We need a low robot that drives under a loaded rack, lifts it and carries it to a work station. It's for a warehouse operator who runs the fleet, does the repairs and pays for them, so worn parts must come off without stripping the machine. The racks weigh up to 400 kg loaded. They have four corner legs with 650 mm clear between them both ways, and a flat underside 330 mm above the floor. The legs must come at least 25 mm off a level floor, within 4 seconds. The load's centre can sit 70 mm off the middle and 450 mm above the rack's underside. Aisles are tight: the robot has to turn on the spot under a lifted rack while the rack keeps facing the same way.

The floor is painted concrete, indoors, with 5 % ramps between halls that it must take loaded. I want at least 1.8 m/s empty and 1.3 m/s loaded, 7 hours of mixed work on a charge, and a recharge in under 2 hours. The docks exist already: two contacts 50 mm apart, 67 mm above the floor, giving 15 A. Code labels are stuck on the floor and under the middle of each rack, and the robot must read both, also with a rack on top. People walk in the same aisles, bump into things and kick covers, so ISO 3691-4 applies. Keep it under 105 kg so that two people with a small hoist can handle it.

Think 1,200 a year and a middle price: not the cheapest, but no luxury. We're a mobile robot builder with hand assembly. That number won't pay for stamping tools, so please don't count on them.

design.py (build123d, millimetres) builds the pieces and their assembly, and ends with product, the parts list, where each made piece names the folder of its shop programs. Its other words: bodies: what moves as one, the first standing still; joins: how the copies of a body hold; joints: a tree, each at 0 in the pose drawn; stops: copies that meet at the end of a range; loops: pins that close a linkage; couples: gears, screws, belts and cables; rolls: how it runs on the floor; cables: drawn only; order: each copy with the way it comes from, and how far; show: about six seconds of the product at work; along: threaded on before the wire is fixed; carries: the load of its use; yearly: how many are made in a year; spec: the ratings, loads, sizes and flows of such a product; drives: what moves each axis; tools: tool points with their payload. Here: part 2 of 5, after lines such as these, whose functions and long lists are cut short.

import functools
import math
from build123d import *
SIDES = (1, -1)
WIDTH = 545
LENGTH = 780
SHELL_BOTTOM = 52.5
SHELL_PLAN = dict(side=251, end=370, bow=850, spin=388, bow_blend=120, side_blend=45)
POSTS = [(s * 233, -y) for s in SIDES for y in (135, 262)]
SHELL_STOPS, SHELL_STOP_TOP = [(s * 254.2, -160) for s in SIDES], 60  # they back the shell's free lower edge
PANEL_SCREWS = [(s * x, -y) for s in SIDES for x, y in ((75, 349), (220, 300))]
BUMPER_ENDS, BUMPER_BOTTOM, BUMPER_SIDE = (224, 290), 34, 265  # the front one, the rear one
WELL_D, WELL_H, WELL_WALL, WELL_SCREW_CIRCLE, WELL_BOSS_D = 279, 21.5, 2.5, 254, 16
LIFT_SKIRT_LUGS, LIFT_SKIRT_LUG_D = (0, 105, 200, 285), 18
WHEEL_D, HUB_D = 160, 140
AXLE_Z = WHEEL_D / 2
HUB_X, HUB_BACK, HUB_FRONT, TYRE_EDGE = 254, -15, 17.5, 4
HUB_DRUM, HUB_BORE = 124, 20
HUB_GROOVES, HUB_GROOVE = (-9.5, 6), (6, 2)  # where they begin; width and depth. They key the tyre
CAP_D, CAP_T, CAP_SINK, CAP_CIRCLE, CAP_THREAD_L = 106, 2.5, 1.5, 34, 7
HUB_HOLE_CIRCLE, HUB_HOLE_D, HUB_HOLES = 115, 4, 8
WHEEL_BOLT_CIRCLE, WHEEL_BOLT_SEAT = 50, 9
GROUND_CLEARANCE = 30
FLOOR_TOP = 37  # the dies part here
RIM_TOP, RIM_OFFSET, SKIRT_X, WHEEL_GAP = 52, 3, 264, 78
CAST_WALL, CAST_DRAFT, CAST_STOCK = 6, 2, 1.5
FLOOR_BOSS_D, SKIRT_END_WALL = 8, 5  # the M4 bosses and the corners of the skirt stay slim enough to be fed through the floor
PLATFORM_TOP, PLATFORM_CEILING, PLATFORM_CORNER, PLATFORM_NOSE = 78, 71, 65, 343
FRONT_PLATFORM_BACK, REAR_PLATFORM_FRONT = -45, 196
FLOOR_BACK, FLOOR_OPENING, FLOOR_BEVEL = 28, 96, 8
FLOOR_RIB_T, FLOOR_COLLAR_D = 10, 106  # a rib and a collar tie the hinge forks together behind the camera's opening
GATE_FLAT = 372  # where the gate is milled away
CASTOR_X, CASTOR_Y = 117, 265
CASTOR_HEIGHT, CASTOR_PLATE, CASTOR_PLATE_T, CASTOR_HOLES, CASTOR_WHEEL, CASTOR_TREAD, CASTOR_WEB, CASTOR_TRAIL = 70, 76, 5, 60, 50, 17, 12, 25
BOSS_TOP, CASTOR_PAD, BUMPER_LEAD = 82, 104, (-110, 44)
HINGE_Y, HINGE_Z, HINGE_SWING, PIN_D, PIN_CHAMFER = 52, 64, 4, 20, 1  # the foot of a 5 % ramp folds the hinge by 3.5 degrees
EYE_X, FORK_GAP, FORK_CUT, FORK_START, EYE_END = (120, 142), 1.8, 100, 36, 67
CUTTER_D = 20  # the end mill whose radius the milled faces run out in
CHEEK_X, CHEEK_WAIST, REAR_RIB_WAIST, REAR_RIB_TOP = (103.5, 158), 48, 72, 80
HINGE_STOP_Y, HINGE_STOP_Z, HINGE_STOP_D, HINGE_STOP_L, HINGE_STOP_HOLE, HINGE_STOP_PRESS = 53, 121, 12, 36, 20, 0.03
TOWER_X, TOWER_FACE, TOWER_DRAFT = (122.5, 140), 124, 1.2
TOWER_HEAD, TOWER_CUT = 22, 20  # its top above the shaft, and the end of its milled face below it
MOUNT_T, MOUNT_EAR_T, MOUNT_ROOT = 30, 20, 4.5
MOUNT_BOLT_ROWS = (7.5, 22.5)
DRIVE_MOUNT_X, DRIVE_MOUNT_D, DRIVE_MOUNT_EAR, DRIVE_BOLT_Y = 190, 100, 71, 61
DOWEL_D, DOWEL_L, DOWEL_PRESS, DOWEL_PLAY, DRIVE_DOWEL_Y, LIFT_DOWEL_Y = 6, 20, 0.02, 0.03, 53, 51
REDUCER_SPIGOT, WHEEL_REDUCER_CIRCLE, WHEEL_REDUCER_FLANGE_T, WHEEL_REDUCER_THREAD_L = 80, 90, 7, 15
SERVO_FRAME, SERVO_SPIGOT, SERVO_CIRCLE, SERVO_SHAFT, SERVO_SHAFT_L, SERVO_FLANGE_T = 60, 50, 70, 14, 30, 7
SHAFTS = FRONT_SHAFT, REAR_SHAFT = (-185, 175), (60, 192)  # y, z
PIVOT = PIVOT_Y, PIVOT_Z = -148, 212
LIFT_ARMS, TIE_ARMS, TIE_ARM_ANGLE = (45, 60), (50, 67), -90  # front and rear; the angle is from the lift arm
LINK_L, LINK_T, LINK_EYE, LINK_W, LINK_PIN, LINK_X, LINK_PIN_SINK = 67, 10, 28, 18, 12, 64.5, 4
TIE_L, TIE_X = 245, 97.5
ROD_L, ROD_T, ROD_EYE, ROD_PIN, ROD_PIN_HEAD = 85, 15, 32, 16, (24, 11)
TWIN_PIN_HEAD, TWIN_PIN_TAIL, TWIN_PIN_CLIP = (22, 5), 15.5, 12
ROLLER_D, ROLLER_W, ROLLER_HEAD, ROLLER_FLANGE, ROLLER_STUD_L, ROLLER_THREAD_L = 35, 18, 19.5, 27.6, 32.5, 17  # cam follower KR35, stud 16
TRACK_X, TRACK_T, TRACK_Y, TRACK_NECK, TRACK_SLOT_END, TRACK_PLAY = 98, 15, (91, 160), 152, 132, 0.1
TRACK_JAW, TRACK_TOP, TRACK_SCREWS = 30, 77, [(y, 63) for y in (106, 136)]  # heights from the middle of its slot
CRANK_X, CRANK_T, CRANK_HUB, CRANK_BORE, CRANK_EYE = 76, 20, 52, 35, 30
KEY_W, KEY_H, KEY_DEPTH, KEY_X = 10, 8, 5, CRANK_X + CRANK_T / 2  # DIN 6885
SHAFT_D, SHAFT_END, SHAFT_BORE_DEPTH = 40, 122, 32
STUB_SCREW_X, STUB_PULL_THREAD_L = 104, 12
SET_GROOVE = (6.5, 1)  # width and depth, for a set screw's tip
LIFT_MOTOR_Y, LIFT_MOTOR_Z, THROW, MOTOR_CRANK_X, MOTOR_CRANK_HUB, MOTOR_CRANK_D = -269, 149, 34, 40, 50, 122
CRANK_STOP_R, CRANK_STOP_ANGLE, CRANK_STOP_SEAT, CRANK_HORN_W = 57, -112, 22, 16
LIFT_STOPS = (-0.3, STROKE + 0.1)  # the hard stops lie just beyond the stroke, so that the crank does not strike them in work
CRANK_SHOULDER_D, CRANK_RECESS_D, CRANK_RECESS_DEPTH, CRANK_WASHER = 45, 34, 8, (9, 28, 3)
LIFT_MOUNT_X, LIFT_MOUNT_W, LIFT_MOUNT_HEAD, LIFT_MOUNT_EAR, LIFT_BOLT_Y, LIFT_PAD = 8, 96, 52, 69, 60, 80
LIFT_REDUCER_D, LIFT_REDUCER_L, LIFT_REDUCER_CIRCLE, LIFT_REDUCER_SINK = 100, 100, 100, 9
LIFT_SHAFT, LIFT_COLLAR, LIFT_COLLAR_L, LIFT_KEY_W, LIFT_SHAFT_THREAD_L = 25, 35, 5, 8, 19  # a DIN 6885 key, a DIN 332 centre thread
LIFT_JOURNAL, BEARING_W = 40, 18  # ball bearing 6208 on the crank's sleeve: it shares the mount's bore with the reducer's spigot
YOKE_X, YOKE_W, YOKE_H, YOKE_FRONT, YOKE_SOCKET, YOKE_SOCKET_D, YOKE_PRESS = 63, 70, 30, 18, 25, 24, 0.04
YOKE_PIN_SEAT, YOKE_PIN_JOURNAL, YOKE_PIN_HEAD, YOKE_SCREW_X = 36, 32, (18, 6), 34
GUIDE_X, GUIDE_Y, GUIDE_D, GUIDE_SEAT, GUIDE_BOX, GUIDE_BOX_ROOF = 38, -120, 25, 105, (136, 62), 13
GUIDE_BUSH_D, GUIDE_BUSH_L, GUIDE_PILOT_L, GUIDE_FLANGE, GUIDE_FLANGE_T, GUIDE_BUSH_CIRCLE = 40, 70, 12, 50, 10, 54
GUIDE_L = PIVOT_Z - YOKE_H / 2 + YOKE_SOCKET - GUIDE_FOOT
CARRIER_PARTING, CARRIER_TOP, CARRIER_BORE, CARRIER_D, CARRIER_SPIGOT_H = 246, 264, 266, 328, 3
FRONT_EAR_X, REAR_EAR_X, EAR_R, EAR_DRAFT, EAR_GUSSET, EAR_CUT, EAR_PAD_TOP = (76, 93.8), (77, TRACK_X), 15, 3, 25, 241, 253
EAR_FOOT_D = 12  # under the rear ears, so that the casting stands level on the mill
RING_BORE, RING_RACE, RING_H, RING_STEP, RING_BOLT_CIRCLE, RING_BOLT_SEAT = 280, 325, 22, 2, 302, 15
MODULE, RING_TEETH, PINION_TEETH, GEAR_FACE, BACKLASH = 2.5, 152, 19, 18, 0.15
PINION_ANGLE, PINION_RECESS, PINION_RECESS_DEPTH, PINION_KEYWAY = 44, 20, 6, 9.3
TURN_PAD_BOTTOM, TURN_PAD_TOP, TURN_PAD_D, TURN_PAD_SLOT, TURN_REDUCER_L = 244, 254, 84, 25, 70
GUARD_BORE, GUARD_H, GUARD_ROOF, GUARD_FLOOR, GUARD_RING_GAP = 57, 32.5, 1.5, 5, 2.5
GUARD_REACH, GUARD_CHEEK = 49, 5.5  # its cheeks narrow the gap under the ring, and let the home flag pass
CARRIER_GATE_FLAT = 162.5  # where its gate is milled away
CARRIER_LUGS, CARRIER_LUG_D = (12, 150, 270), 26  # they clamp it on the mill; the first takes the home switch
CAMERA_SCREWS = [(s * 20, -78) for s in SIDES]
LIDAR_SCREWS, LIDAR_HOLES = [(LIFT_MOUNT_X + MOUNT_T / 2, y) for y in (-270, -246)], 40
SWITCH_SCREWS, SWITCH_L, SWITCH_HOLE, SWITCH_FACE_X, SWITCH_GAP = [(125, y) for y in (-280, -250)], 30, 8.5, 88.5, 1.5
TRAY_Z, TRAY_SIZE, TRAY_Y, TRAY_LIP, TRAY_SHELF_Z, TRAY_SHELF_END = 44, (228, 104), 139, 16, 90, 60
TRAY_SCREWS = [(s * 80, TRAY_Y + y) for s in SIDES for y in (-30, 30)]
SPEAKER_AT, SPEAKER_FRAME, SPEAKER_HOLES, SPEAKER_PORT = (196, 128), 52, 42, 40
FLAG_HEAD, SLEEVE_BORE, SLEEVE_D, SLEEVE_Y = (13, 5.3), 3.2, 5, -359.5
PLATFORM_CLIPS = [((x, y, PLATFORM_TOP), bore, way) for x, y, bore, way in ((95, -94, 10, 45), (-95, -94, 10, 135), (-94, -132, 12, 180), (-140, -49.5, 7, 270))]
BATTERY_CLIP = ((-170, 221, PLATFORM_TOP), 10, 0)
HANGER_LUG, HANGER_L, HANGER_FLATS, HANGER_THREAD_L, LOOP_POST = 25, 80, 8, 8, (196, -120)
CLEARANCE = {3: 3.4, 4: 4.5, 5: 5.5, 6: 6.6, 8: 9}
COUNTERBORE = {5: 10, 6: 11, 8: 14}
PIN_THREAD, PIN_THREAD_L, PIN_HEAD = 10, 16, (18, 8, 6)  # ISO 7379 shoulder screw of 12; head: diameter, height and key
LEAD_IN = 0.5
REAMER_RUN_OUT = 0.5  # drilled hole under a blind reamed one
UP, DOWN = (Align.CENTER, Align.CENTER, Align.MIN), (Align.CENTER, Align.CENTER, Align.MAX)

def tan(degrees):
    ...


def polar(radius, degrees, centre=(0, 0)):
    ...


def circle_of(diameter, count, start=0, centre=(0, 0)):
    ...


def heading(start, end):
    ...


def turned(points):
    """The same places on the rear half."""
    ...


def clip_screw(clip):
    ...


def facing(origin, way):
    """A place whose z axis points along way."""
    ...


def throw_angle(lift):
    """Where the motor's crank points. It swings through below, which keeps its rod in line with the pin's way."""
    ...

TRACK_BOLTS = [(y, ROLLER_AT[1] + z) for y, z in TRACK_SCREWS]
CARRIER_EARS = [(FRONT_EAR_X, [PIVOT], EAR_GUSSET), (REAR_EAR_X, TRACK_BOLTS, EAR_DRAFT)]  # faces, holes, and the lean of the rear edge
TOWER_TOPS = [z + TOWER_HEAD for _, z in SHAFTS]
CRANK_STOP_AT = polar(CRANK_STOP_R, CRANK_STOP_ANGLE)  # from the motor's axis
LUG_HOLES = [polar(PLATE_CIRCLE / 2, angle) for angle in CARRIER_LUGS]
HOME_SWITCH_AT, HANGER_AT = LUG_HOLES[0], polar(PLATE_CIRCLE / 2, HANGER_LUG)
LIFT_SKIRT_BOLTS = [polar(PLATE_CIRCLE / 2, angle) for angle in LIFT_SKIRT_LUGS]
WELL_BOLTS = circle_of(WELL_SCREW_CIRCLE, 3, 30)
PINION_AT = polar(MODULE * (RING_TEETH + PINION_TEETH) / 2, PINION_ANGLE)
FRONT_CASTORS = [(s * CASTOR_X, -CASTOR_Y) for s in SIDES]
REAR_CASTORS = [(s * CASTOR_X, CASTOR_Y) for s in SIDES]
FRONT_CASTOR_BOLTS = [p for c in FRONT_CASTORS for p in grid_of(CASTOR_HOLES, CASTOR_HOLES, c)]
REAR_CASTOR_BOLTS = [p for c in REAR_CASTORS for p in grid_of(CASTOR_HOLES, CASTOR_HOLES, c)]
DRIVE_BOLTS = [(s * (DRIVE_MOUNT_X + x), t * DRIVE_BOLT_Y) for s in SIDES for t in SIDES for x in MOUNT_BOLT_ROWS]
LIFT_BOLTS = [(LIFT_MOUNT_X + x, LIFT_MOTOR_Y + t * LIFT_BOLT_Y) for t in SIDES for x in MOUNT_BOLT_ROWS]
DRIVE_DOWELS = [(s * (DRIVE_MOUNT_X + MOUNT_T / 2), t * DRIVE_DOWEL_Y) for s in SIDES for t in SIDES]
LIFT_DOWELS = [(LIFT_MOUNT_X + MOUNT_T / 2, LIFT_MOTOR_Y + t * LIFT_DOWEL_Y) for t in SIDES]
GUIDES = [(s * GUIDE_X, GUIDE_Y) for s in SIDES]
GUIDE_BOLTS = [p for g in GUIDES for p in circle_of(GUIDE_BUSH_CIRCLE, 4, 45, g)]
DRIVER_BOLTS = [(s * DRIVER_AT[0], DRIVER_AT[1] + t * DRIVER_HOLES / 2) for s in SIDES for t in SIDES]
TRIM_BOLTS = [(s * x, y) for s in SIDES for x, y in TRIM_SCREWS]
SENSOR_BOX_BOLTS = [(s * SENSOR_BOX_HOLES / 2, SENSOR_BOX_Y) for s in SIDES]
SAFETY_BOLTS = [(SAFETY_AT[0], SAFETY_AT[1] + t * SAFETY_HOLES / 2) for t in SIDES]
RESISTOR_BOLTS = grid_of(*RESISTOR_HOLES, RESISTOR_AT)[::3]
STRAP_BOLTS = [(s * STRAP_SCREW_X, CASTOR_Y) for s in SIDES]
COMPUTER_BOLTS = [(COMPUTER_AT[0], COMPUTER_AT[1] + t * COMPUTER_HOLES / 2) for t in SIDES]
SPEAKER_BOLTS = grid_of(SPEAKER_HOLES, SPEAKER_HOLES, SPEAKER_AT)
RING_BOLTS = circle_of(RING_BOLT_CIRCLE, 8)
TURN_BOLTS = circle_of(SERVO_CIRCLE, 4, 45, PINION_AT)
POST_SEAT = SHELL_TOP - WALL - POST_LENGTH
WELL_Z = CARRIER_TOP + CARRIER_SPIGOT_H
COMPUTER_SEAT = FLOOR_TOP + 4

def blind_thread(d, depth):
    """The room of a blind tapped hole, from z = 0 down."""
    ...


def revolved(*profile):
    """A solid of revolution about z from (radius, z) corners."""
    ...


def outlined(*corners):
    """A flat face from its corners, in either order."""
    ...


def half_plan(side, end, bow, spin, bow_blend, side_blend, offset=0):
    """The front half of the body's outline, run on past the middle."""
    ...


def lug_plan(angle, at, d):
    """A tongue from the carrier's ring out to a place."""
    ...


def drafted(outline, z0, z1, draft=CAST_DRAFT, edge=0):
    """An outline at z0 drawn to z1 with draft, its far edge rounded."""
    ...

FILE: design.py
def patch(x0, x1, y0, y1, corner=3):
    with BuildSketch() as outline:
        with Locations(((x0 + x1) / 2, (y0 + y1) / 2)):
            RectangleRounded(abs(x1 - x0), abs(y1 - y0), corner)
    return outline.sketch


def bosses(places, d, z0, z1):
    """Round bosses of diameter d at their tops, drafted down to z0."""
    with BuildPart() as studs:
        with Locations(*[(*p, z0) for p in places]):
            Cone(d / 2 + (z1 - z0) * tan(3), d / 2, z1 - z0, align=UP)
    return studs.part


def both_sides(shape):
    return [shape, shape.mirror(Plane.YZ)]


@functools.cache
def pan(rear):
    """Floor, skirt and cover bosses that both frames have, as they lie on the front one."""

    def bow(inset):
        with BuildSketch() as outline:
            add(half_plan(**SHELL_PLAN, offset=RIM_OFFSET - inset))
            with Locations((0, -WHEEL_GAP - inset)):
                Rectangle(WIDTH, LENGTH, align=(Align.CENTER, Align.MIN), mode=Mode.SUBTRACT)
        return outline.sketch

    def skirt(inset=0, ends=0):
        x, lip, end, gap = SKIRT_X - inset, WIDTH / 2 - 0.5 - inset, -BUMPER_ENDS[rear] + 3 + ends, -WHEEL_GAP - ends
        return outlined((225, end), (x, end), (x, -103), (lip, -91), (lip, gap), (225, gap))

    with BuildPart() as body:
        loft([Plane.XY.offset(GROUND_CLEARANCE) * bow(FLOOR_BEVEL), Plane.XY.offset(FLOOR_TOP) * bow(0)], ruled=True)
        add(drafted(bow(0), FLOOR_TOP, RIM_TOP))
        add(both_sides(drafted(skirt(), FLOOR_TOP, GROUND_CLEARANCE)) + both_sides(drafted(skirt(), FLOOR_TOP, RIM_TOP)))
        add([drafted(bow(CAST_WALL - 0.5), RIM_TOP + 1, FLOOR_TOP, edge=3), *both_sides(drafted(skirt(CAST_WALL + 1, SKIRT_END_WALL), RIM_TOP + 1, FLOOR_TOP))], mode=Mode.SUBTRACT)
        add([bosses(POSTS, 14, FLOOR_TOP - 1, POST_SEAT), bosses(PANEL_SCREWS, FLOOR_BOSS_D, FLOOR_TOP - 1, SHELL_BOTTOM), bosses(TRIM_BOLTS, 13, FLOOR_TOP - 1, SHELL_BOTTOM)])
        add(bosses(SHELL_STOPS, 9, FLOOR_TOP - 1, SHELL_STOP_TOP))
    return body.part


def platform_plan(rear, inset):
    """The raised platform over the castors."""
    back = -REAR_PLATFORM_FRONT if rear else FRONT_PLATFORM_BACK
    with BuildSketch() as plan:
        with Locations((0, back - inset)):
            Rectangle(2 * (CASTOR_X + PLATFORM_CORNER - inset), CASTOR_Y + PLATFORM_CORNER + back - 2 * inset, align=(Align.CENTER, Align.MAX))
        fillet(plan.vertices().group_by(Axis.Y)[0], PLATFORM_CORNER - inset)
        fillet(plan.vertices().group_by(Axis.Y)[-1], 16 - inset)
    return plan.sketch


def nose_plan(inset):
    return patch(LIFT_MOUNT_X - 14 + inset, LIFT_MOUNT_X + MOUNT_T + 14 - inset, -PLATFORM_NOSE + inset, -CASTOR_Y, 14 - inset)


def guide_box_plan(inset):
    return patch(inset - GUIDE_BOX[0] / 2, GUIDE_BOX[0] / 2 - inset, GUIDE_Y - GUIDE_BOX[1] / 2 + inset, GUIDE_Y + GUIDE_BOX[1] / 2 - inset, 10 - inset)


@functools.cache
def platform_room(rear):
    """The hollow under a platform, less its ribs, pads and bosses."""
    with BuildPart() as room:
        add(drafted(platform_plan(rear, CAST_WALL - 0.3), GROUND_CLEARANCE - 1, PLATFORM_CEILING, edge=4))
        if not rear:
            add(drafted(nose_plan(CAST_WALL - 0.3), GROUND_CLEARANCE - 1, PLATFORM_CEILING - 9))
            add(drafted(guide_box_plan(CAST_WALL - 1), PLATFORM_CEILING - 1, GUIDE_SEAT - GUIDE_BOX_ROOF, edge=3))
        ribs = both_sides(drafted(patch(52, 59, -345, -198), PLATFORM_CEILING + 1, 42))
        if not rear:
            ribs += [drafted(patch(-195, 195, -204, -197), PLATFORM_CEILING + 1, 41), *both_sides(drafted(patch(127.5, 134.5, -202, -38), PLATFORM_CEILING + 1, 42))]
            ribs += [drafted(patch(LIFT_MOUNT_X - 2, LIFT_MOUNT_X + MOUNT_T + 2, *ends, 6), PLATFORM_CEILING + 1, PLATFORM_CEILING - 8) for ends in ((-345, -317), (-221, -199))]
        for rib in ribs:
            add(rib, mode=Mode.SUBTRACT)
        with Locations(*[(*c, CASTOR_HEIGHT - CAST_STOCK) for c in FRONT_CASTORS]):
            Cone(CASTOR_PAD / 2 - 0.5, CASTOR_PAD / 2, 4, align=UP, mode=Mode.SUBTRACT)
    return room.part


def upright(profile, x0, x1, z0, draft):
    """A wall with its (y, z) profile, from x0 to x1 at height z0 and thinner above."""
    top, bottom = max(z for _, z in profile), min(z for _, z in profile)
    with BuildPart() as wall:
        with BuildSketch(Plane.YZ.offset(x0 - 10)) as side:
            add(outlined(*profile))
            fillet([v for v in side.vertices() if v.Y > bottom + 1], 8)
        extrude(amount=x1 - x0 + 20)
        with BuildSketch(Plane.XZ):
            lean = [(z - z0) * tan(draft) for z in (bottom - 1, top + 1)]
            add(outlined((x0 + lean[0], bottom - 1), (x1 - lean[0], bottom - 1), (x1 - lean[1], top + 1), (x0 + lean[1], top + 1)))
        extrude(amount=400, both=True, mode=Mode.INTERSECT)
    return wall.part


@functools.cache
def front_casting():
    fork = (EYE_X[0] - FORK_GAP + CAST_STOCK, EYE_X[1] + FORK_GAP - CAST_STOCK)
    pad_y = (DRIVE_BOLT_Y - 14, DRIVE_MOUNT_EAR + 1)
    pad_x = (DRIVE_MOUNT_X - 1, DRIVE_MOUNT_X + MOUNT_T + 1)
    shaft_y, top = FRONT_SHAFT[0], TOWER_TOPS[0]
    floor = [patch(-pad_x[0] + 2, pad_x[0] - 2, -100, FLOOR_BACK), patch(-pad_x[1], pad_x[1], -100, -pad_y[0])]
    side = [patch(CHEEK_X[0], fork[0], 0, pad_y[1]), patch(fork[1], pad_x[0] - 2, 0, pad_y[1]), patch(170, pad_x[1], pad_y[0], pad_y[1])]
    with BuildPart() as frame:
        add(pan(False))
        add([drafted(p, FLOOR_TOP, GROUND_CLEARANCE) for p in floor] + [s for p in side for s in both_sides(drafted(p, FLOOR_TOP, GROUND_CLEARANCE))])
        with Locations((0, 0, GROUND_CLEARANCE)):  # the floor camera looks through this ring
            Cone(FLOOR_OPENING / 2 + 13.5, FLOOR_OPENING / 2 + 14, FLOOR_TOP - GROUND_CLEARANCE, align=UP)
        with Locations((0, 0, FLOOR_TOP)):
            Cone(FLOOR_COLLAR_D / 2 + 0.4, FLOOR_COLLAR_D / 2, CHEEK_WAIST - FLOOR_TOP, align=UP)
        add(drafted(patch(4 - CHEEK_X[1], CHEEK_X[1] - 4, FLOOR_BACK - 1 - FLOOR_RIB_T, FLOOR_BACK - 1), FLOOR_TOP, CHEEK_WAIST))
        add([drafted(platform_plan(False, 0), FLOOR_TOP, PLATFORM_TOP, edge=6), drafted(nose_plan(0), FLOOR_TOP, PLATFORM_TOP, edge=2)])
        add(drafted(guide_box_plan(0), PLATFORM_TOP - 1, GUIDE_SEAT + CAST_STOCK))
        add(drafted(patch(LIFT_MOUNT_X - 2, LIFT_MOUNT_X + MOUNT_T + 2, LIFT_MOTOR_Y - LIFT_MOUNT_EAR - 1, LIFT_MOTOR_Y + LIFT_MOUNT_EAR + 1), PLATFORM_TOP - 1, LIFT_PAD + CAST_STOCK))
        add([bosses(FRONT_CASTOR_BOLTS, 17, PLATFORM_TOP - 1, BOSS_TOP), bosses([LOOP_POST], 14, FLOOR_TOP - 1, POST_SEAT)])
        cheek = [(FRONT_PLATFORM_BACK - 16, FLOOR_TOP), (FRONT_PLATFORM_BACK - 14, PLATFORM_CEILING + 4), (FRONT_PLATFORM_BACK + 2, PLATFORM_CEILING + 4), (-32, CHEEK_WAIST), (33.5, CHEEK_WAIST)]  # under the wheel's motor
        fittings = [
            upright([(shaft_y - 33, PLATFORM_TOP - 1), (shaft_y - 21, top), (shaft_y + 21, top), (shaft_y + 38, PLATFORM_TOP - 1)], *TOWER_X, top, TOWER_DRAFT),
            upright([*cheek, (35, HINGE_Z + 18), (pad_y[1] - 2, HINGE_Z + 18), (pad_y[1], FLOOR_TOP)], CHEEK_X[0], fork[0], FLOOR_TOP, CAST_DRAFT),
            upright([*cheek, (36, HINGE_STOP_Z + 19), (pad_y[1] - 2, HINGE_STOP_Z + 19), (pad_y[1], FLOOR_TOP)], fork[1], CHEEK_X[1], FLOOR_TOP, CAST_DRAFT),
            drafted(patch(*pad_x, *pad_y), FLOOR_TOP, RIM_TOP + CAST_STOCK),
            drafted(patch(170, pad_x[1], -pad_y[0], -WHEEL_GAP - 3), FLOOR_TOP, RIM_TOP + CAST_STOCK),
            drafted(patch(CHEEK_X[1] - 4, pad_x[0] + 4, pad_y[0] + 2, pad_y[0] + 10), FLOOR_TOP, 49),
        ]
        for fitting in fittings:
            add(both_sides(fitting))
        add(platform_room(False), mode=Mode.SUBTRACT)
        opening = FLOOR_OPENING / 2 - 6
        add(revolved((0, GROUND_CLEARANCE), (opening + 0.5, GROUND_CLEARANCE), (opening, FLOOR_TOP), (opening + 0.5, CHEEK_WAIST), (0, CHEEK_WAIST)), mode=Mode.SUBTRACT)
    return frame.part


@functools.cache
def rear_casting():
    shaft_y, top = REAR_SHAFT[0], TOWER_TOPS[1]
    foot = (top - FLOOR_TOP) * tan(TOWER_DRAFT)
    rib = [(111, REAR_RIB_WAIST), (178, REAR_RIB_WAIST), (REAR_PLATFORM_FRONT - 2, REAR_RIB_TOP), (REAR_PLATFORM_FRONT + 24, REAR_RIB_TOP)]  # low under the turning motor
    with BuildPart() as half:
        add([pan(True), drafted(platform_plan(True, 0), FLOOR_TOP, PLATFORM_TOP, edge=6)])
        add(both_sides(drafted(patch(CASTOR_X - CASTOR_HOLES / 2 - 9, CASTOR_X - CASTOR_HOLES / 2 + 9, -CASTOR_Y - 52, -CASTOR_Y + 56, 8), PLATFORM_TOP - 1, BOSS_TOP)))  # rails for the battery
        add(bosses([p for p in FRONT_CASTOR_BOLTS if abs(p[0]) > CASTOR_X], 17, PLATFORM_TOP - 1, BOSS_TOP))
    with BuildPart() as frame:
        add(half.part.mirror(Plane.XZ))
        fittings = [
            drafted(patch(TOWER_X[0] - foot, TOWER_X[1] + foot, 33.5, 100, 0.5), FLOOR_TOP, GROUND_CLEARANCE, TOWER_DRAFT),
            upright([(33.5, FLOOR_TOP), (shaft_y - 21, top), (shaft_y + 21, top), (104, FLOOR_TOP)], *TOWER_X, top, TOWER_DRAFT),
            upright([(80, FLOOR_TOP), (80, 150), *rib, (REAR_PLATFORM_FRONT + 26, FLOOR_TOP)], 125, 137, FLOOR_TOP, TOWER_DRAFT),
        ]
        for fitting in fittings:
            add(both_sides(fitting))
        add(platform_room(True).mirror(Plane.XZ), mode=Mode.SUBTRACT)
        add([bosses(TRAY_SCREWS, FLOOR_BOSS_D, FLOOR_TOP - 1, TRAY_Z), bosses(COMPUTER_BOLTS, FLOOR_BOSS_D, FLOOR_TOP - 1, COMPUTER_SEAT)])
        with Locations((*SPEAKER_AT, GROUND_CLEARANCE)):
            Cone(SPEAKER_PORT / 2 + 0.5, SPEAKER_PORT / 2, FLOOR_TOP - GROUND_CLEARANCE, align=UP, mode=Mode.SUBTRACT)
    return frame.part


def frame_holes(rear):
    """The holes that are drilled in a jig: (mouth, way in, kind, size, depth)."""
    down, half = (0, 0, -1), turned if rear else list
    holes = [((*p, GROUND_CLEARANCE), (0, 0, 1), "sunk", 5, POST_SEAT - GROUND_CLEARANCE) for p in half(POSTS) + ([] if rear else [LOOP_POST])]
    holes += [((*p, SHELL_BOTTOM), down, "blind", 4, 10) for p in half(PANEL_SCREWS + TRIM_BOLTS)]
    holes += [((x, y, BUMPER_LEAD[1]), (0, -math.copysign(1, y), 0), "plain", SLEEVE_D, 12) for x, y in half([(BUMPER_LEAD[0], -368)])]
    holes += [((*p, BOSS_TOP), down, "tapped", 8, BOSS_TOP - CASTOR_HEIGHT) for p in (REAR_CASTOR_BOLTS if rear else FRONT_CASTOR_BOLTS)]
    for s in SIDES:
        holes += [((s * (TOWER_X[1] + 2), *SHAFTS[rear]), (-s, 0, 0), "reamed", PIN_D + 3, TOWER_X[1] + 2 - TOWER_FACE)]
        if rear:
            holes += [((s * EYE_X[1], HINGE_Y, HINGE_Z), (-s, 0, 0), "reamed", PIN_D + 3, EYE_X[1] - EYE_X[0])]
            holes += [((s * (EYE_X[1] + 1), HINGE_STOP_Y, HINGE_STOP_Z), (-s, 0, 0), "reamed", HINGE_STOP_D - HINGE_STOP_PRESS, EYE_X[1] - EYE_X[0] + 1)]
        else:
            holes += [((s * CHEEK_X[1], HINGE_Y, HINGE_Z), (-s, 0, 0), "reamed", PIN_D, CHEEK_X[1] - CHEEK_X[0])]
            holes += [((s * CHEEK_X[1], HINGE_STOP_Y, HINGE_STOP_Z), (-s, 0, 0), "plain", HINGE_STOP_HOLE, CHEEK_X[1] - EYE_X[1])]
    if rear:
        seats = [(STRAP_BOLTS, PLATFORM_TOP, 5, CASTOR_HEIGHT), (TRAY_SCREWS, TRAY_Z, 4, GROUND_CLEARANCE), (COMPUTER_BOLTS, COMPUTER_SEAT, 4, GROUND_CLEARANCE), (SPEAKER_BOLTS, FLOOR_TOP, 3, GROUND_CLEARANCE)]
    else:
        seats = [(DRIVE_BOLTS, RIM_TOP, 8, GROUND_CLEARANCE), (LIFT_BOLTS, LIFT_PAD, 8, PLATFORM_CEILING - 9), (GUIDE_BOLTS, GUIDE_SEAT, 6, GUIDE_SEAT - GUIDE_BOX_ROOF - 2)]
        seats += [(CAMERA_SCREWS + DRIVER_BOLTS + SWITCH_SCREWS + SENSOR_BOX_BOLTS, PLATFORM_TOP, 5, CASTOR_HEIGHT), (SAFETY_BOLTS + RESISTOR_BOLTS, FLOOR_TOP, 4, GROUND_CLEARANCE)]
        holes += [((*p, top), down, "seat", DOWEL_D - DOWEL_PRESS, DOWEL_L / 2) for places, top in ((DRIVE_DOWELS, RIM_TOP), (LIFT_DOWELS, LIFT_PAD)) for p in places]
    seats += [([clip_screw(clip) for clip in ([BATTERY_CLIP] if rear else PLATFORM_CLIPS)], PLATFORM_TOP, 4, CASTOR_HEIGHT)]
    return holes + [((*p, top), down, "tapped", d, top - bottom) for places, top, d, bottom in seats for p in places]


def reamer_drill(d):
    return round(d - (0.5 if d > 13 else 0.2), 1)

def hole_room(mouth, way, kind, d, depth):
    if kind == "blind":
        room = blind_thread(d, depth)
    elif kind == "seat":  # blind, reamed, with a lead-in
        r, core, floor = d / 2, reamer_drill(d) / 2, depth + REAMER_RUN_OUT
        room = revolved((0, 0), (r + LEAD_IN, 0), (r, -LEAD_IN), (r, -depth), (core, -depth), (core, -floor), (0, -floor - core / tan(59)))
    elif kind == "sunk":  # for an ISO 10642 head
        room = revolved((0, 0), (1.12 * d, 0), (CLEARANCE[d] / 2, CLEARANCE[d] / 2 - 1.12 * d), (CLEARANCE[d] / 2, -depth), (0, -depth))
    else:
        room = revolved((0, 0), (d / 2, 0), (d / 2, -depth), (0, -depth))
    return facing(mouth, -Vector(way)) * room


def frame(rear):
    shaft_y, shaft_z = SHAFTS[rear]
    with BuildPart() as body:
        add(rear_casting() if rear else front_casting())
        with Locations(*[(*c, CASTOR_HEIGHT) for c in (REAR_CASTORS if rear else FRONT_CASTORS)]):
            Cylinder(CASTOR_PAD / 2 + 1, 4, align=DOWN, mode=Mode.SUBTRACT)
        with Locations((0, (GATE_FLAT + 5) * (1 if rear else -1), FLOOR_TOP)):
            Box(120, 10, 60, mode=Mode.SUBTRACT)
        with Locations((0, shaft_y, shaft_z - TOWER_CUT)):
            Box(2 * TOWER_FACE, 80, 50, align=UP, mode=Mode.SUBTRACT)
        with BuildSketch(Plane.XY.offset(FORK_CUT)):
            for s in SIDES:
                if rear:
                    add([patch(s * x, s * (x + way * CUTTER_D), 0, EYE_END + CUTTER_D / 2, CUTTER_D / 2 - 0.01) for x, way in zip(EYE_X, (-1, 1))])
                else:
                    add(patch(s * (EYE_X[0] - FORK_GAP), s * (EYE_X[1] + FORK_GAP), FORK_START - CUTTER_D / 2, 100, CUTTER_D / 2))
        extrude(amount=GROUND_CLEARANCE - FORK_CUT, mode=Mode.SUBTRACT)
        if not rear:
            with Locations((0, GUIDE_Y, GUIDE_SEAT)):
                Box(*GUIDE_BOX, 4, align=UP, mode=Mode.SUBTRACT)
            with Locations(*[(*g, GUIDE_SEAT) for g in GUIDES]):
                seat, floor = GUIDE_BUSH_D / 2, -GUIDE_BOX_ROOF - 1  # H7, both bored in one set-up
                add(revolved((0, 0), (seat + LEAD_IN, 0), (seat, -LEAD_IN), (seat, floor), (0, floor)), mode=Mode.SUBTRACT)
            with Locations((LIFT_MOUNT_X + MOUNT_T / 2, LIFT_MOTOR_Y, LIFT_PAD)):
                Box(MOUNT_T + 10, 2 * LIFT_MOUNT_EAR + 10, 4, align=UP, mode=Mode.SUBTRACT)
            with Locations(*[(s * (DRIVE_MOUNT_X - 3 + CUTTER_D), 0, RIM_TOP) for s in SIDES]):
                Box(2 * CUTTER_D, 200 - CUTTER_D, 4, align=UP, mode=Mode.SUBTRACT)
        add([hole_room(*hole) for hole in frame_holes(rear)], mode=Mode.SUBTRACT)
    return body.part


def make_front_frame():
    return frame(False)


def make_rear_frame():
    return frame(True)


def turn_pad_slot():
    """The turning drive's shaft comes in sideways through this."""
    x, y = PINION_AT
    return drafted(patch(x, x + TURN_PAD_D, y - TURN_PAD_SLOT / 2, y + TURN_PAD_SLOT / 2), TURN_PAD_BOTTOM - 2, TURN_PAD_TOP + 2)


def carrier_ear(faces, holes, lean):
    """A left ear under the ring, with stock on both faces, and the pad on top of it where it stands out from the ring."""
    (front, z), (back, _) = holes[0], holes[-1]
    knees = polar(EAR_R, 180 + EAR_DRAFT, holes[0]), polar(EAR_R, -lean, holes[-1])
    roots = [(y + way * (CARRIER_PARTING - knee_z) * tan(angle), CARRIER_PARTING) for (y, knee_z), way, angle in zip(knees, (-1, 1), (EAR_DRAFT, lean))]
    inner, outer, spread = faces[0] - 1, faces[1] + 1, 60 * tan(TOWER_DRAFT)
    with BuildPart() as ear:
        with BuildSketch(Plane.YZ.offset(inner - 4)):
            with BuildLine():
                RadiusArc(knees[0], (front, z - EAR_R), -EAR_R)
                if back > front:
                    Line((front, z - EAR_R), (back, z - EAR_R))
                RadiusArc((back, z - EAR_R), knees[1], -EAR_R)
                Polyline(knees[1], roots[1], roots[0], knees[0])
            make_face()
        extrude(amount=outer - inner + 8, dir=(1, 0, 0))
        with BuildSketch(Plane.XZ):
            add(outlined((inner, CARRIER_PARTING - 60), (outer, CARRIER_PARTING - 60), (outer + spread, CARRIER_PARTING), (inner - spread, CARRIER_PARTING)))
        extrude(amount=CARRIER_D, both=True, mode=Mode.INTERSECT)
        add(drafted(patch(inner - spread - 1, outer + spread + 1, roots[0][0] - 1, roots[1][0] + 1), CARRIER_PARTING, EAR_PAD_TOP))
    return ear.part


@functools.cache
def carrier_casting():
    bore, rim, top = CARRIER_BORE / 2, CARRIER_D / 2, CARRIER_TOP + CAST_STOCK
    spigot = top + CARRIER_SPIGOT_H
    with BuildPart() as carrier:
        add(revolved((bore, CARRIER_PARTING), (rim, CARRIER_PARTING), (rim - 0.8, top), (RING_BORE / 2 + 2, top), (RING_BORE / 2 + 1.5, spigot), (bore + 0.9, spigot)))
        lugs = [*[(*lug, CARRIER_LUG_D) for lug in zip(CARRIER_LUGS, LUG_HOLES)], *[(*lug, LIFT_SKIRT_LUG_D) for lug in zip((*LIFT_SKIRT_LUGS, HANGER_LUG), (*LIFT_SKIRT_BOLTS, HANGER_AT))]]
        with BuildSketch(Plane.XY.offset(CARRIER_PARTING)):
            with Locations(*[Location(at, heading((0, 0), at)) for at in WELL_BOLTS]):
                SlotCenterPoint((5, 0), (0, 0), WELL_BOSS_D)
        extrude(amount=spigot - CARRIER_PARTING, taper=CAST_DRAFT)
        for lug in [(PINION_ANGLE, PINION_AT, TURN_PAD_D), *lugs]:
            with BuildSketch(Plane.XY.offset(CARRIER_PARTING)):
                add(lug_plan(*lug))
                Circle(bore + 12, mode=Mode.SUBTRACT)
            extrude(amount=TURN_PAD_TOP - CARRIER_PARTING, taper=CAST_DRAFT)
        with Locations((*PINION_AT, TURN_PAD_BOTTOM - CAST_STOCK)):
            Cone(TURN_PAD_D / 2 - 1.5, TURN_PAD_D / 2 - 1, CARRIER_PARTING - TURN_PAD_BOTTOM + CAST_STOCK, align=UP)
        with Locations((*PINION_AT, TURN_PAD_BOTTOM - CAST_STOCK)):
            Cone(SERVO_SPIGOT / 2 - CAST_STOCK, SERVO_SPIGOT / 2 - CAST_STOCK - 0.6, 13, align=UP, mode=Mode.SUBTRACT)
        add(turn_pad_slot(), mode=Mode.SUBTRACT)
        for ear in CARRIER_EARS:
            add(both_sides(carrier_ear(*ear)))
        with Locations(*[(s * sum(REAR_EAR_X) / 2, TRACK_BOLTS[-1][0], PIVOT_Z - EAR_R) for s in SIDES]):
            Cone(EAR_FOOT_D / 2, EAR_FOOT_D / 2 + 1, TRACK_BOLTS[-1][1] - PIVOT_Z + EAR_R / 2, align=UP)
    return carrier.part


def carrier_holes():
    down = (0, 0, -1)
    holes = [((*p, TURN_PAD_TOP), down, "plain", SWITCH_HOLE, TURN_PAD_TOP - CARRIER_PARTING) for p in LUG_HOLES]
    holes += [((*p, CARRIER_TOP), down, "tapped", 6, CARRIER_TOP - CARRIER_PARTING) for p in RING_BOLTS]
    holes += [((*p, TURN_PAD_TOP), down, "plain", CLEARANCE[5], TURN_PAD_TOP - TURN_PAD_BOTTOM) for p in TURN_BOLTS]
    holes += [((*p, TURN_PAD_TOP), down, "tapped", 4, TURN_PAD_TOP - CARRIER_PARTING) for p in LIFT_SKIRT_BOLTS]
    holes += [((*p, WELL_Z), down, "blind", 4, 10) for p in WELL_BOLTS]
    holes += [((*HANGER_AT, CARRIER_PARTING), (0, 0, 1), "tapped", 5, TURN_PAD_TOP - CARRIER_PARTING)]
    for ((inner, outer), places, _), d in zip(CARRIER_EARS, (LINK_PIN + 2, LINK_PIN)):  # H7, for the pivot's bushes and the tracks' fitted screws
        holes += [((s * outer, *at), (-s, 0, 0), "reamed", d, outer - inner) for at in places for s in SIDES]
    return holes


def make_carrier():
    with BuildPart() as carrier:
        add(carrier_casting())
        spigot = CARRIER_TOP + CARRIER_SPIGOT_H
        add(revolved((100, spigot), (RING_BORE / 2 - 0.05 - LEAD_IN, spigot), (RING_BORE / 2 - 0.05, spigot - LEAD_IN), (RING_BORE / 2 - 0.05, CARRIER_TOP), (200, CARRIER_TOP), (200, 280), (100, 280)), mode=Mode.SUBTRACT)
        with Locations((*PINION_AT, TURN_PAD_BOTTOM)):
            Cylinder(TURN_PAD_D / 2, 3, align=DOWN, mode=Mode.SUBTRACT)
            Cylinder(SERVO_SPIGOT / 2, 12, align=UP, mode=Mode.SUBTRACT)
        with Locations(*[(s * (x + way * 5), y, EAR_CUT) for s in SIDES for faces, [(y, _), *_], _ in CARRIER_EARS for x, way in zip(faces, (-1, 1))]):
            Box(10, 120, 60, align=DOWN, mode=Mode.SUBTRACT)
        with Locations((-CARRIER_GATE_FLAT - 5, 0, CARRIER_TOP)):
            Box(10, 60, 60, mode=Mode.SUBTRACT)
        add([hole_room(*hole) for hole in carrier_holes()], mode=Mode.SUBTRACT)
    return carrier.part


# ---------------------------------------------------------------- Wheels and mounts


@functools.cache
def hub_blank():
    rim, drum, web, c = HUB_D / 2, HUB_DRUM / 2, HUB_FRONT - CAP_SINK, LEAD_IN
    return revolved(
        (HUB_BORE / 2 + c, 0), (drum, 0), (drum, HUB_BACK), (rim, HUB_BACK), (rim, HUB_FRONT),
        (CAP_D / 2 + 0.5, HUB_FRONT), (CAP_D / 2 + 0.5, web), (HUB_BORE / 2, web), (HUB_BORE / 2, c),
    )  # fmt: skip


def hub_grooves():
    width, depth = HUB_GROOVE
    return [Pos(0, 0, z) * ring(HUB_D - 2 * depth, HUB_D + 2, width) for z in HUB_GROOVES]


@functools.cache
def make_wheel_hub():
    with BuildPart() as hub:
        add(hub_blank())
        add(hub_grooves(), mode=Mode.SUBTRACT)
        with Locations((0, 0, HUB_FRONT - CAP_SINK)):
            with PolarLocations(WHEEL_BOLT_CIRCLE / 2, 6):
                CounterBoreHole(CLEARANCE[6] / 2, COUNTERBORE[6] / 2, HUB_FRONT - CAP_SINK - WHEEL_BOLT_SEAT)
            with PolarLocations(CAP_CIRCLE / 2, 3, 90):
                add(blind_thread(3, CAP_THREAD_L), mode=Mode.SUBTRACT)
        with Locations((0, 0, HUB_FRONT)):
            with PolarLocations(HUB_HOLE_CIRCLE / 2, HUB_HOLES):
                Hole(HUB_HOLE_D / 2)
    return hub.part


@functools.cache
def make_tyre():
    with BuildPart() as tyre:
        with Locations((0, 0, HUB_BACK)):
            Cylinder(WHEEL_D / 2, HUB_FRONT - HUB_BACK, align=UP)
        fillet(tyre.edges().filter_by(GeomType.CIRCLE), TYRE_EDGE)
        Hole(HUB_D / 2)
        add(hub_grooves())
    return tyre.part


@functools.cache
def make_wheel_cap():
    with BuildPart() as cap:
        Cylinder(CAP_D / 2, CAP_T, align=UP)
        add([hole_room((*p, CAP_T), (0, 0, -1), "sunk", 3, CAP_T) for p in circle_of(CAP_CIRCLE, 3, 90)], mode=Mode.SUBTRACT)
    return cap.part


def mount_outline(lift, root=MOUNT_ROOT):
    """A gearmotor's mount about the reducer's axis, with the ears that are screwed to the frame."""
    seat, ear = (LIFT_PAD - LIFT_MOTOR_Z, LIFT_MOUNT_EAR) if lift else (RIM_TOP - AXLE_Z, DRIVE_MOUNT_EAR)
    with BuildSketch() as outline:
        with Locations((0, seat)):
            Rectangle(2 * ear, MOUNT_EAR_T, align=(Align.CENTER, Align.MIN))
            if lift:
                Rectangle(LIFT_MOUNT_W, LIFT_MOUNT_HEAD - seat, align=(Align.CENTER, Align.MIN))
        if not lift:
            Circle(DRIVE_MOUNT_D / 2)
        roots = [v for v in outline.vertices() if abs(v.X) < ear - 1 and v.Y < 0]
        fillet(roots, root)
        fillet([v for v in outline.vertices() if abs(v.X) > ear - 1 or lift and v.Y > 0], 1.5)
    return outline.sketch


def mount_holes(lift):
    seat, reach = (LIFT_PAD - LIFT_MOTOR_Z, LIFT_BOLT_Y) if lift else (RIM_TOP - AXLE_Z, DRIVE_BOLT_Y)
    holes = [((s * reach, seat + MOUNT_EAR_T, z), (0, -1, 0), "plain", CLEARANCE[8], MOUNT_EAR_T) for s in SIDES for z in MOUNT_BOLT_ROWS]
    holes += [((s * (LIFT_DOWEL_Y if lift else DRIVE_DOWEL_Y), seat, MOUNT_T / 2), (0, 1, 0), "seat", DOWEL_D + DOWEL_PLAY, DOWEL_L / 2 + 1) for s in SIDES]
    for x, y in LIDAR_SCREWS if lift else ():
        wall = LIFT_MOUNT_HEAD - math.sqrt((REDUCER_SPIGOT / 2) ** 2 - (abs(y - LIFT_MOTOR_Y) + 3) ** 2)
        holes += [((y - LIFT_MOTOR_Y, LIFT_MOUNT_HEAD, x - LIFT_MOUNT_X), (0, -1, 0), "tapped", 5, wall)]
    if lift:
        holes += [((*CRANK_STOP_AT, MOUNT_T), (0, 0, -1), "seat", HINGE_STOP_D - HINGE_STOP_PRESS, CRANK_STOP_SEAT)]
    return holes


def mount(lift):
    bore, c = REDUCER_SPIGOT / 2, LEAD_IN
    with BuildPart() as block:
        extrude(mount_outline(lift), amount=MOUNT_T, dir=(0, 0, 1))
        add(revolved((0, 0), (bore + c, 0), (bore, c), (bore, MOUNT_T - c), (bore + c, MOUNT_T), (0, MOUNT_T)), mode=Mode.SUBTRACT)
        with Locations((0, 0, MOUNT_T)):
            if lift:
                with PolarLocations(LIFT_REDUCER_CIRCLE / 2, 4, 45):
                    CounterBoreHole(CLEARANCE[6] / 2, COUNTERBORE[6] / 2, LIFT_REDUCER_SINK)
            else:
                with PolarLocations(WHEEL_REDUCER_CIRCLE / 2, 6, 30):
                    add(blind_thread(5, WHEEL_REDUCER_THREAD_L), mode=Mode.SUBTRACT)
        add([hole_room(*hole) for hole in mount_holes(lift)], mode=Mode.SUBTRACT)
    return block.part


def make_drive_mount():
    return mount(False)


def make_lift_mount():
    return mount(True)


# ---------------------------------------------------------------- Lift linkage


def lever(*eyes):
    """The outline drawn taut round two eyes, each (centre, radius)."""
    (a, ra), (b, rb) = eyes
    along, spread = heading(a, b), math.degrees(math.acos((ra - rb) / math.dist(a, b)))
    with BuildSketch() as outline:
        with BuildLine():
            tips = [polar(r, along + s * spread, c) for c, r in eyes for s in SIDES]
            ThreePointArc(tips[0], polar(ra, along + 180, a), tips[1])
            Line(tips[1], tips[3])
            ThreePointArc(tips[3], polar(rb, along, b), tips[2])
            Line(tips[2], tips[0])
        make_face()
    return outline.sketch


def keyed_bore(d, height, key_w, key_reach):
    """A hub's bore with its lead-ins and a DIN 6885 keyway toward +x."""
    r, c = d / 2, LEAD_IN
    with BuildPart() as room:
        add(revolved((0, 0), (r + c, 0), (r, c), (r, height - c), (r + c, height), (0, height)))
        Box(key_reach, key_w, height, align=(Align.MIN, Align.CENTER, Align.MIN))
    return room.part


CRANK_EYES = [((lift, 0), polar(tie, TIE_ARM_ANGLE)) for lift, tie in zip(LIFT_ARMS, TIE_ARMS)]  # front, rear
HUB_KEYWAY = KEY_H - KEY_DEPTH + 0.3


def eye_screw_hole(reach, angle):
    """For the set screw of a rod pin, into the tip of a crank's arm."""
    return (*polar(reach + CRANK_EYE / 2, angle), CRANK_T / 2), (*polar(-1, angle), 0), "tapped", 6, (CRANK_EYE - ROD_PIN) / 2 + 1


BELL_CRANK_SCREW_HOLES = [eye_screw_hole(TIE_ARMS[0], TIE_ARM_ANGLE)]
MOTOR_CRANK_SCREW_HOLES = [eye_screw_hole(THROW, 180)]


def crank_holes(rear, left):
    """Seats for shoulder screws on its outer face, those on its inner face, and plain H7 bores for the twin pin or a roller's stud."""
    lift, tie = CRANK_EYES[rear]
    if rear:
        return [tie], [], [lift]
    return ([], [lift], [tie]) if left else ([tie], [lift], [])


@functools.cache
def bell_crank_outline(rear):
    with BuildSketch() as outline:
        add([lever(((0, 0), CRANK_HUB / 2), (at, CRANK_EYE / 2)) for at in CRANK_EYES[rear]])
        fillet(outline.vertices().sort_by_distance((*polar(CRANK_HUB / 2, TIE_ARM_ANGLE / 2), 0))[0], 12)
    return outline.sketch


def bell_crank(rear, left):
    outer, inner, plain = crank_holes(rear, left)
    with BuildPart() as crank:
        extrude(bell_crank_outline(rear), amount=CRANK_T, dir=(0, 0, 1))
        add(keyed_bore(CRANK_BORE, CRANK_T, KEY_W, CRANK_BORE / 2 + HUB_KEYWAY), mode=Mode.SUBTRACT)
        with Locations(*[Pos(*at, CRANK_T) for at in outer], *[Pos(at) * Rot(180, 0, 0) for at in inner]):  # the shoulders stand in H7 seats, which take their shear
            CounterBoreHole(PIN_THREAD / 2, LINK_PIN / 2, LINK_PIN_SINK)
        for at in plain:
            with Locations(at):
                Hole(ROD_PIN / 2)
        if left and not rear:
            add([hole_room(*hole) for hole in BELL_CRANK_SCREW_HOLES], mode=Mode.SUBTRACT)
        if not left:
            mirror(about=Plane.XY.offset(CRANK_T / 2), mode=Mode.REPLACE)
    return crank.part


def make_left_bell_crank():
    return bell_crank(rear=False, left=True)


def make_right_bell_crank():
    return bell_crank(rear=False, left=False)


def make_left_rear_crank():
    return bell_crank(rear=True, left=True)


def make_right_rear_crank():
    return bell_crank(rear=True, left=False)


def track_slot(width=ROLLER_D + TRACK_PLAY):
    """It runs out to the front."""
    with BuildSketch() as slot:
        SlotCenterPoint((TRACK_Y[0] + 10, 0), (TRACK_SLOT_END, 0), width)
    return slot.sketch


def track_outline(width=ROLLER_D + TRACK_PLAY):
    """In the robot's y, and from the middle of the slot upward. Its mouth has a lead-in; its neck stays inside the skirt."""
    front, back = TRACK_Y
    with BuildSketch() as outline:
        add(outlined((front, -TRACK_JAW), (back, -TRACK_JAW), (back, TRACK_JAW / 2), (TRACK_NECK, TRACK_TOP / 2), (TRACK_NECK, TRACK_TOP), (front, TRACK_TOP)))
        fillet(outline.vertices(), 6)
        with Locations((front, 0)):
            RegularPolygon(ROLLER_D / 2 + 1.5, 4, mode=Mode.SUBTRACT)
        add(track_slot(width), mode=Mode.SUBTRACT)
    return outline.sketch


def make_roller_track():
    with BuildPart() as track:
        extrude(track_outline(), amount=TRACK_T, dir=(0, 0, 1))
        with Locations(*TRACK_SCREWS):
            Hole(LINK_PIN / 2)  # H7
    return track.part


CRANK_SLEEVE_L = MOTOR_CRANK_X - LIFT_MOUNT_X - LIFT_COLLAR_L
CRANK_SHOULDER_L = MOTOR_CRANK_X - LIFT_MOUNT_X - MOUNT_T
JOURNAL_D, CRANK_NOSE_D = LIFT_JOURNAL + 0.01, LIFT_JOURNAL - 1  # k6
ROD_PIN_SEAT, ROD_PIN_JOURNAL = CRANK_T - 0.5, ROD_T + 1


def motor_crank_outline(hub=MOTOR_CRANK_HUB):
    """An arm and two horns. The arm passes inside the stop pin, which the horns meet at the ends of the stroke, short of both dead centres."""
    with BuildSketch() as outline:
        Circle(hub / 2)
        SlotCenterPoint((-THROW / 2, 0), (-THROW, 0), CRANK_EYE)
        for lift, way in zip(LIFT_STOPS, SIDES):
            with Locations(Rot(0, 0, CRANK_STOP_ANGLE - throw_angle(lift) + 180) * Pos(0, way * (HINGE_STOP_D + CRANK_HORN_W) / 2)):
                Rectangle(MOTOR_CRANK_D, CRANK_HORN_W, align=(Align.MIN, Align.CENTER))
        Circle(MOTOR_CRANK_D / 2, mode=Mode.INTERSECT)
        fillet([v for v in outline.vertices() if abs(math.hypot(v.X, v.Y) - hub / 2) < 0.01], 8.5)
    return outline.sketch


def make_motor_crank():
    end, floor = -CRANK_SHOULDER_L - BEARING_W, CRANK_T - CRANK_RECESS_DEPTH
    shoulder, journal, nose = CRANK_SHOULDER_D / 2, JOURNAL_D / 2, CRANK_NOSE_D / 2
    with BuildPart() as crank:
        extrude(motor_crank_outline(), amount=CRANK_T, dir=(0, 0, 1))
        add(revolved((0, 0), (shoulder, 0), (shoulder, -CRANK_SHOULDER_L), (journal, -CRANK_SHOULDER_L), (journal, end), (nose, end - 2), (nose, -CRANK_SLEEVE_L), (0, -CRANK_SLEEVE_L)))
        with Locations((0, 0, -CRANK_SLEEVE_L)):
            add(keyed_bore(LIFT_SHAFT, CRANK_SLEEVE_L + floor, LIFT_KEY_W, LIFT_SHAFT / 2 + HUB_KEYWAY), mode=Mode.SUBTRACT)
        with Locations((0, 0, floor)):
            Cylinder(CRANK_RECESS_D / 2, CRANK_RECESS_DEPTH, align=UP, mode=Mode.SUBTRACT)
        with Locations((-THROW, 0, CRANK_T)):
            Hole(ROD_PIN / 2, CRANK_T)
        add([hole_room(*hole) for hole in MOTOR_CRANK_SCREW_HOLES], mode=Mode.SUBTRACT)
    return crank.part


def link_outline(length, eye, waist):
    with BuildSketch() as outline:
        with Locations((length / 2, 0)):
            Rectangle(length, waist)
            with GridLocations(length, 0, 2, 1):
                Circle(eye / 2)
        fillet([v for v in outline.vertices() if abs(abs(v.Y) - waist / 2) < 0.01], 20)
    return outline.sketch


def link(length, eye, waist, thickness, pin):
    r, c = pin / 2 + 1, LEAD_IN
    with BuildPart() as bar:
        extrude(link_outline(length, eye, waist), amount=thickness, dir=(0, 0, 1))
        with Locations((0, 0), (length, 0)):  # seats for the bushes, H7
            add(revolved((0, 0), (r, 0), (r, thickness - c), (r + c, thickness), (0, thickness)), mode=Mode.SUBTRACT)
    return bar.part


def make_link():
    return link(LINK_L, LINK_EYE, LINK_W, LINK_T, LINK_PIN)


def make_tie_rod():
    return link(TIE_L, LINK_EYE, LINK_W, LINK_T, LINK_PIN)


def make_connecting_rod():
    return link(ROD_L, ROD_EYE, LINK_W, ROD_T, ROD_PIN)


SEAT_FIT, SHAFT_FIT, RUNNING_FIT = 0.01, 0.02, 0.04  # taken off the shafts
SHAFT_GROOVE = (33, 1.6)  # for a DIN 471 circlip of 35
PIN_GROOVE = (19, 1.3)  # for a DIN 471 circlip of 20
TAIL_GROOVE = (11.5, 1.1)  # for a DIN 471 circlip of 12
HINGE_PIN_L, HINGE_PIN_GROOVES = 63, CHEEK_X[1] - CHEEK_X[0]
STUB_X = SHAFT_END - SHAFT_BORE_DEPTH
STUB_L = TOWER_X[1] - STUB_X
SHAFT_SCREW_HOLES = [((0, CRANK_BORE / 2, s * STUB_SCREW_X), (0, -1, 0), "tapped", 6, (CRANK_BORE - PIN_D) / 2 + 1) for s in SIDES]


def set_groove(d, z):
    return Pos(0, 0, z - SET_GROOVE[0] / 2) * ring(d - 2 * SET_GROOVE[1], 2 * d, SET_GROOVE[0])


def make_cross_shaft():
    seat, bore, c = (CRANK_BORE - SHAFT_FIT) / 2, PIN_D / 2, LEAD_IN
    groove, floor = CRANK_X + CRANK_T, STUB_X
    with BuildPart() as shaft:
        add(revolved(
            (0, 0), (SHAFT_D / 2, 0), (SHAFT_D / 2, CRANK_X), (seat, CRANK_X), (seat, groove), (SHAFT_GROOVE[0] / 2, groove), (SHAFT_GROOVE[0] / 2, groove + SHAFT_GROOVE[1]),
            (seat, groove + SHAFT_GROOVE[1]), (seat, SHAFT_END - c), (seat - c, SHAFT_END), (bore + c, SHAFT_END), (bore, SHAFT_END - c), (bore, floor), (0, floor),
        ))  # fmt: skip
        with BuildSketch(Plane.YZ.offset(CRANK_BORE / 2 - KEY_DEPTH)):
            with Locations((0, KEY_X)):
                SlotCenterToCenter(CRANK_T, KEY_W, rotation=90)
        extrude(amount=10, mode=Mode.SUBTRACT)
        mirror(about=Plane.XY)
        add([hole_room(*hole) for hole in SHAFT_SCREW_HOLES], mode=Mode.SUBTRACT)
    return shaft.part


def pin_shank(d, seat):
    """(radius, z) along a pin that is fixed below z = 0 and runs above it."""
    r = (d - SEAT_FIT) / 2
    return (0, -seat), (r - PIN_CHAMFER, -seat), (r, PIN_CHAMFER - seat), (r, 0), ((d - RUNNING_FIT) / 2, 0)


def make_stub_pin():
    """It is fixed in the cross shaft, and turns in the tower's bush."""
    r, end = (PIN_D - RUNNING_FIT) / 2, STUB_L - SHAFT_BORE_DEPTH
    with BuildPart() as pin:
        add(revolved(*pin_shank(PIN_D, SHAFT_BORE_DEPTH), (r, end - PIN_CHAMFER), (r - PIN_CHAMFER, end), (0, end)))
        add(set_groove(PIN_D, STUB_SCREW_X - SHAFT_END), mode=Mode.SUBTRACT)
        add(hole_room((0, 0, end), (0, 0, -1), "blind", 6, STUB_PULL_THREAD_L), mode=Mode.SUBTRACT)  # a screw in here pulls it out
    return pin.part


def headed_pin(d, seat, journal, head, groove_z):
    r, rim, top, c = (d - RUNNING_FIT) / 2, head[0] / 2, journal + head[1], LEAD_IN
    with BuildPart() as pin:
        add(revolved(*pin_shank(d, seat), (r, journal), (rim, journal), (rim, top - c), (rim - c, top), (0, top)))
        add(set_groove(d, groove_z), mode=Mode.SUBTRACT)
    return pin.part


ROD_PIN_SIZES = (ROD_PIN, ROD_PIN_SEAT, ROD_PIN_JOURNAL, ROD_PIN_HEAD, -CRANK_T / 2)
TWIN_PIN_SIZES = (ROD_PIN, CRANK_T, ROD_PIN_JOURNAL, TWIN_PIN_HEAD, -CRANK_T / 2)
YOKE_PIN_SIZES = (LINK_PIN, YOKE_PIN_SEAT, YOKE_PIN_JOURNAL, YOKE_PIN_HEAD, YOKE_SCREW_X - YOKE_X)


def make_rod_pin():
    return headed_pin(*ROD_PIN_SIZES)


def make_twin_pin():
    """The connecting rod runs under its head, the left tie rod on its tail."""
    r, end, c = (LINK_PIN - RUNNING_FIT) / 2, -CRANK_T - TWIN_PIN_TAIL, LEAD_IN
    with BuildPart() as pin:
        add(headed_pin(*TWIN_PIN_SIZES))
        add(revolved((0, end), (r - c, end), (r, end + c), (r, -CRANK_T), (0, -CRANK_T)))
        with Locations((0, 0, -CRANK_T - TWIN_PIN_CLIP - TAIL_GROOVE[1])):
            add(ring(TAIL_GROOVE[0], ROD_PIN, TAIL_GROOVE[1]), mode=Mode.SUBTRACT)
    return pin.part


def make_yoke_pin():
    return headed_pin(*YOKE_PIN_SIZES)


def make_hinge_pin():
    with BuildPart() as pin:
        Cylinder((PIN_D - RUNNING_FIT) / 2, HINGE_PIN_L)
        chamfer(pin.edges().filter_by(GeomType.CIRCLE), PIN_CHAMFER)
        with Locations(*[(0, 0, s * (HINGE_PIN_GROOVES + PIN_GROOVE[1]) / 2) for s in SIDES]):
            Cylinder(PIN_D, PIN_GROOVE[1], mode=Mode.SUBTRACT)
            Cylinder(PIN_GROOVE[0] / 2, PIN_GROOVE[1])
    return pin.part


YOKE_HOLES = [((s * YOKE_X, 0, 0), (-s, 0, 0), "seat", LINK_PIN, YOKE_PIN_SEAT) for s in SIDES]
YOKE_HOLES += [((s * YOKE_SCREW_X, -YOKE_FRONT, 0), (0, 1, 0), "tapped", 6, YOKE_FRONT - LINK_PIN / 2 + 1) for s in SIDES]
YOKE_SOCKETS = [(x, y - PIVOT_Y) for x, y in GUIDES]


def make_yoke():
    """About the pivot's axis. The guide rods are pressed into its underside."""
    bottom, r, c = -YOKE_H / 2, YOKE_SOCKET_D / 2, LEAD_IN
    with BuildPart() as yoke:
        with Locations((0, YOKE_W / 2 - YOKE_FRONT)):
            Box(2 * YOKE_X, YOKE_W, YOKE_H)
        with Locations(*[(*at, bottom) for at in YOKE_SOCKETS]):
            add(revolved((0, 0), (r + c, 0), (r, c), (r, YOKE_SOCKET), (0, YOKE_SOCKET)), mode=Mode.SUBTRACT)
        add([hole_room(*hole) for hole in YOKE_HOLES], mode=Mode.SUBTRACT)
    return yoke.part


def make_guide_rod():
    """It runs on the h6 of the shafting as sold; its upper end is ground to a press fit in the yoke."""
    with BuildPart() as rod:
        Cylinder(GUIDE_D / 2, GUIDE_L - YOKE_SOCKET, align=UP)
        Cylinder((YOKE_SOCKET_D + YOKE_PRESS) / 2, GUIDE_L, align=UP)
        ends = rod.edges().filter_by(GeomType.CIRCLE).group_by(Axis.Z)
        chamfer(ends[0] + ends[-1], PIN_CHAMFER)
    return rod.part

# ---------------------------------------------------------------- Turntable


def gear_outline(teeth):
    """Involute teeth, the first on +x."""
    pitch = MODULE * teeth / 2
    base, root, tip = pitch * math.cos(math.radians(20)), pitch - 1.25 * MODULE, pitch + MODULE
    roll = lambda r: math.tan(a := math.acos(min(base / r, 1))) - a
    half = lambda r: math.degrees((math.pi * MODULE / 2 - BACKLASH) / 2 / pitch + roll(pitch) - roll(r))
    start = max(base, root)
    edges = []
    for k in range(teeth):
        at = 360 * k / teeth
        for s in SIDES:
            flank = [polar(r, at + s * half(r)) for r in (start, (start + tip) / 2, tip)]
            edges.append(Edge.make_three_point_arc(*flank))
            if start > root:
                edges.append(Edge.make_line(polar(root, at + s * half(start)), flank[0]))
        edges.append(Edge.make_line(polar(tip, at - half(tip)), polar(tip, at + half(tip))))
        edges.append(Edge.make_line(polar(root, at + half(start)), polar(root, at + 360 / teeth - half(start))))
    return Face(Wire(edges))


def make_pinion():
    with BuildPart() as pinion:
        extrude(gear_outline(PINION_TEETH), amount=GEAR_FACE, dir=(0, 0, 1))
        add(keyed_bore(SERVO_SHAFT, GEAR_FACE, SERVO_KEY[0], PINION_KEYWAY), mode=Mode.SUBTRACT)
        with Locations((0, 0, GEAR_FACE)):
            Cylinder(PINION_RECESS / 2, PINION_RECESS_DEPTH, align=DOWN, mode=Mode.SUBTRACT)
    return pinion.part


GUARD_BOLTS = [polar(SERVO_CIRCLE / 2, angle - PINION_ANGLE) for angle in (45, 135, 315)]  # the three that lie clear of the ring


def guard_outline(width=TURN_PAD_D, reach=GUARD_REACH):
    """About the pinion's axis, with x pointing away from the ring."""
    with BuildSketch() as outline:
        Circle(width / 2)
        Rectangle(reach, width, align=(Align.MAX, Align.CENTER))
        fillet(outline.vertices().group_by(Axis.X)[0], 3)
    return outline.sketch


def guard_hood():
    with BuildSketch() as outline:
        with Locations(Rot(0, 0, 180)):
            Circle(TURN_PAD_D / 2)
        with Locations(Location((-math.hypot(*PINION_AT), 0), 180)):
            Circle(MODULE * (RING_TEETH / 2 + 1) + GUARD_RING_GAP, mode=Mode.SUBTRACT)
        fillet(outline.vertices(), 1.5)
    return outline.sketch
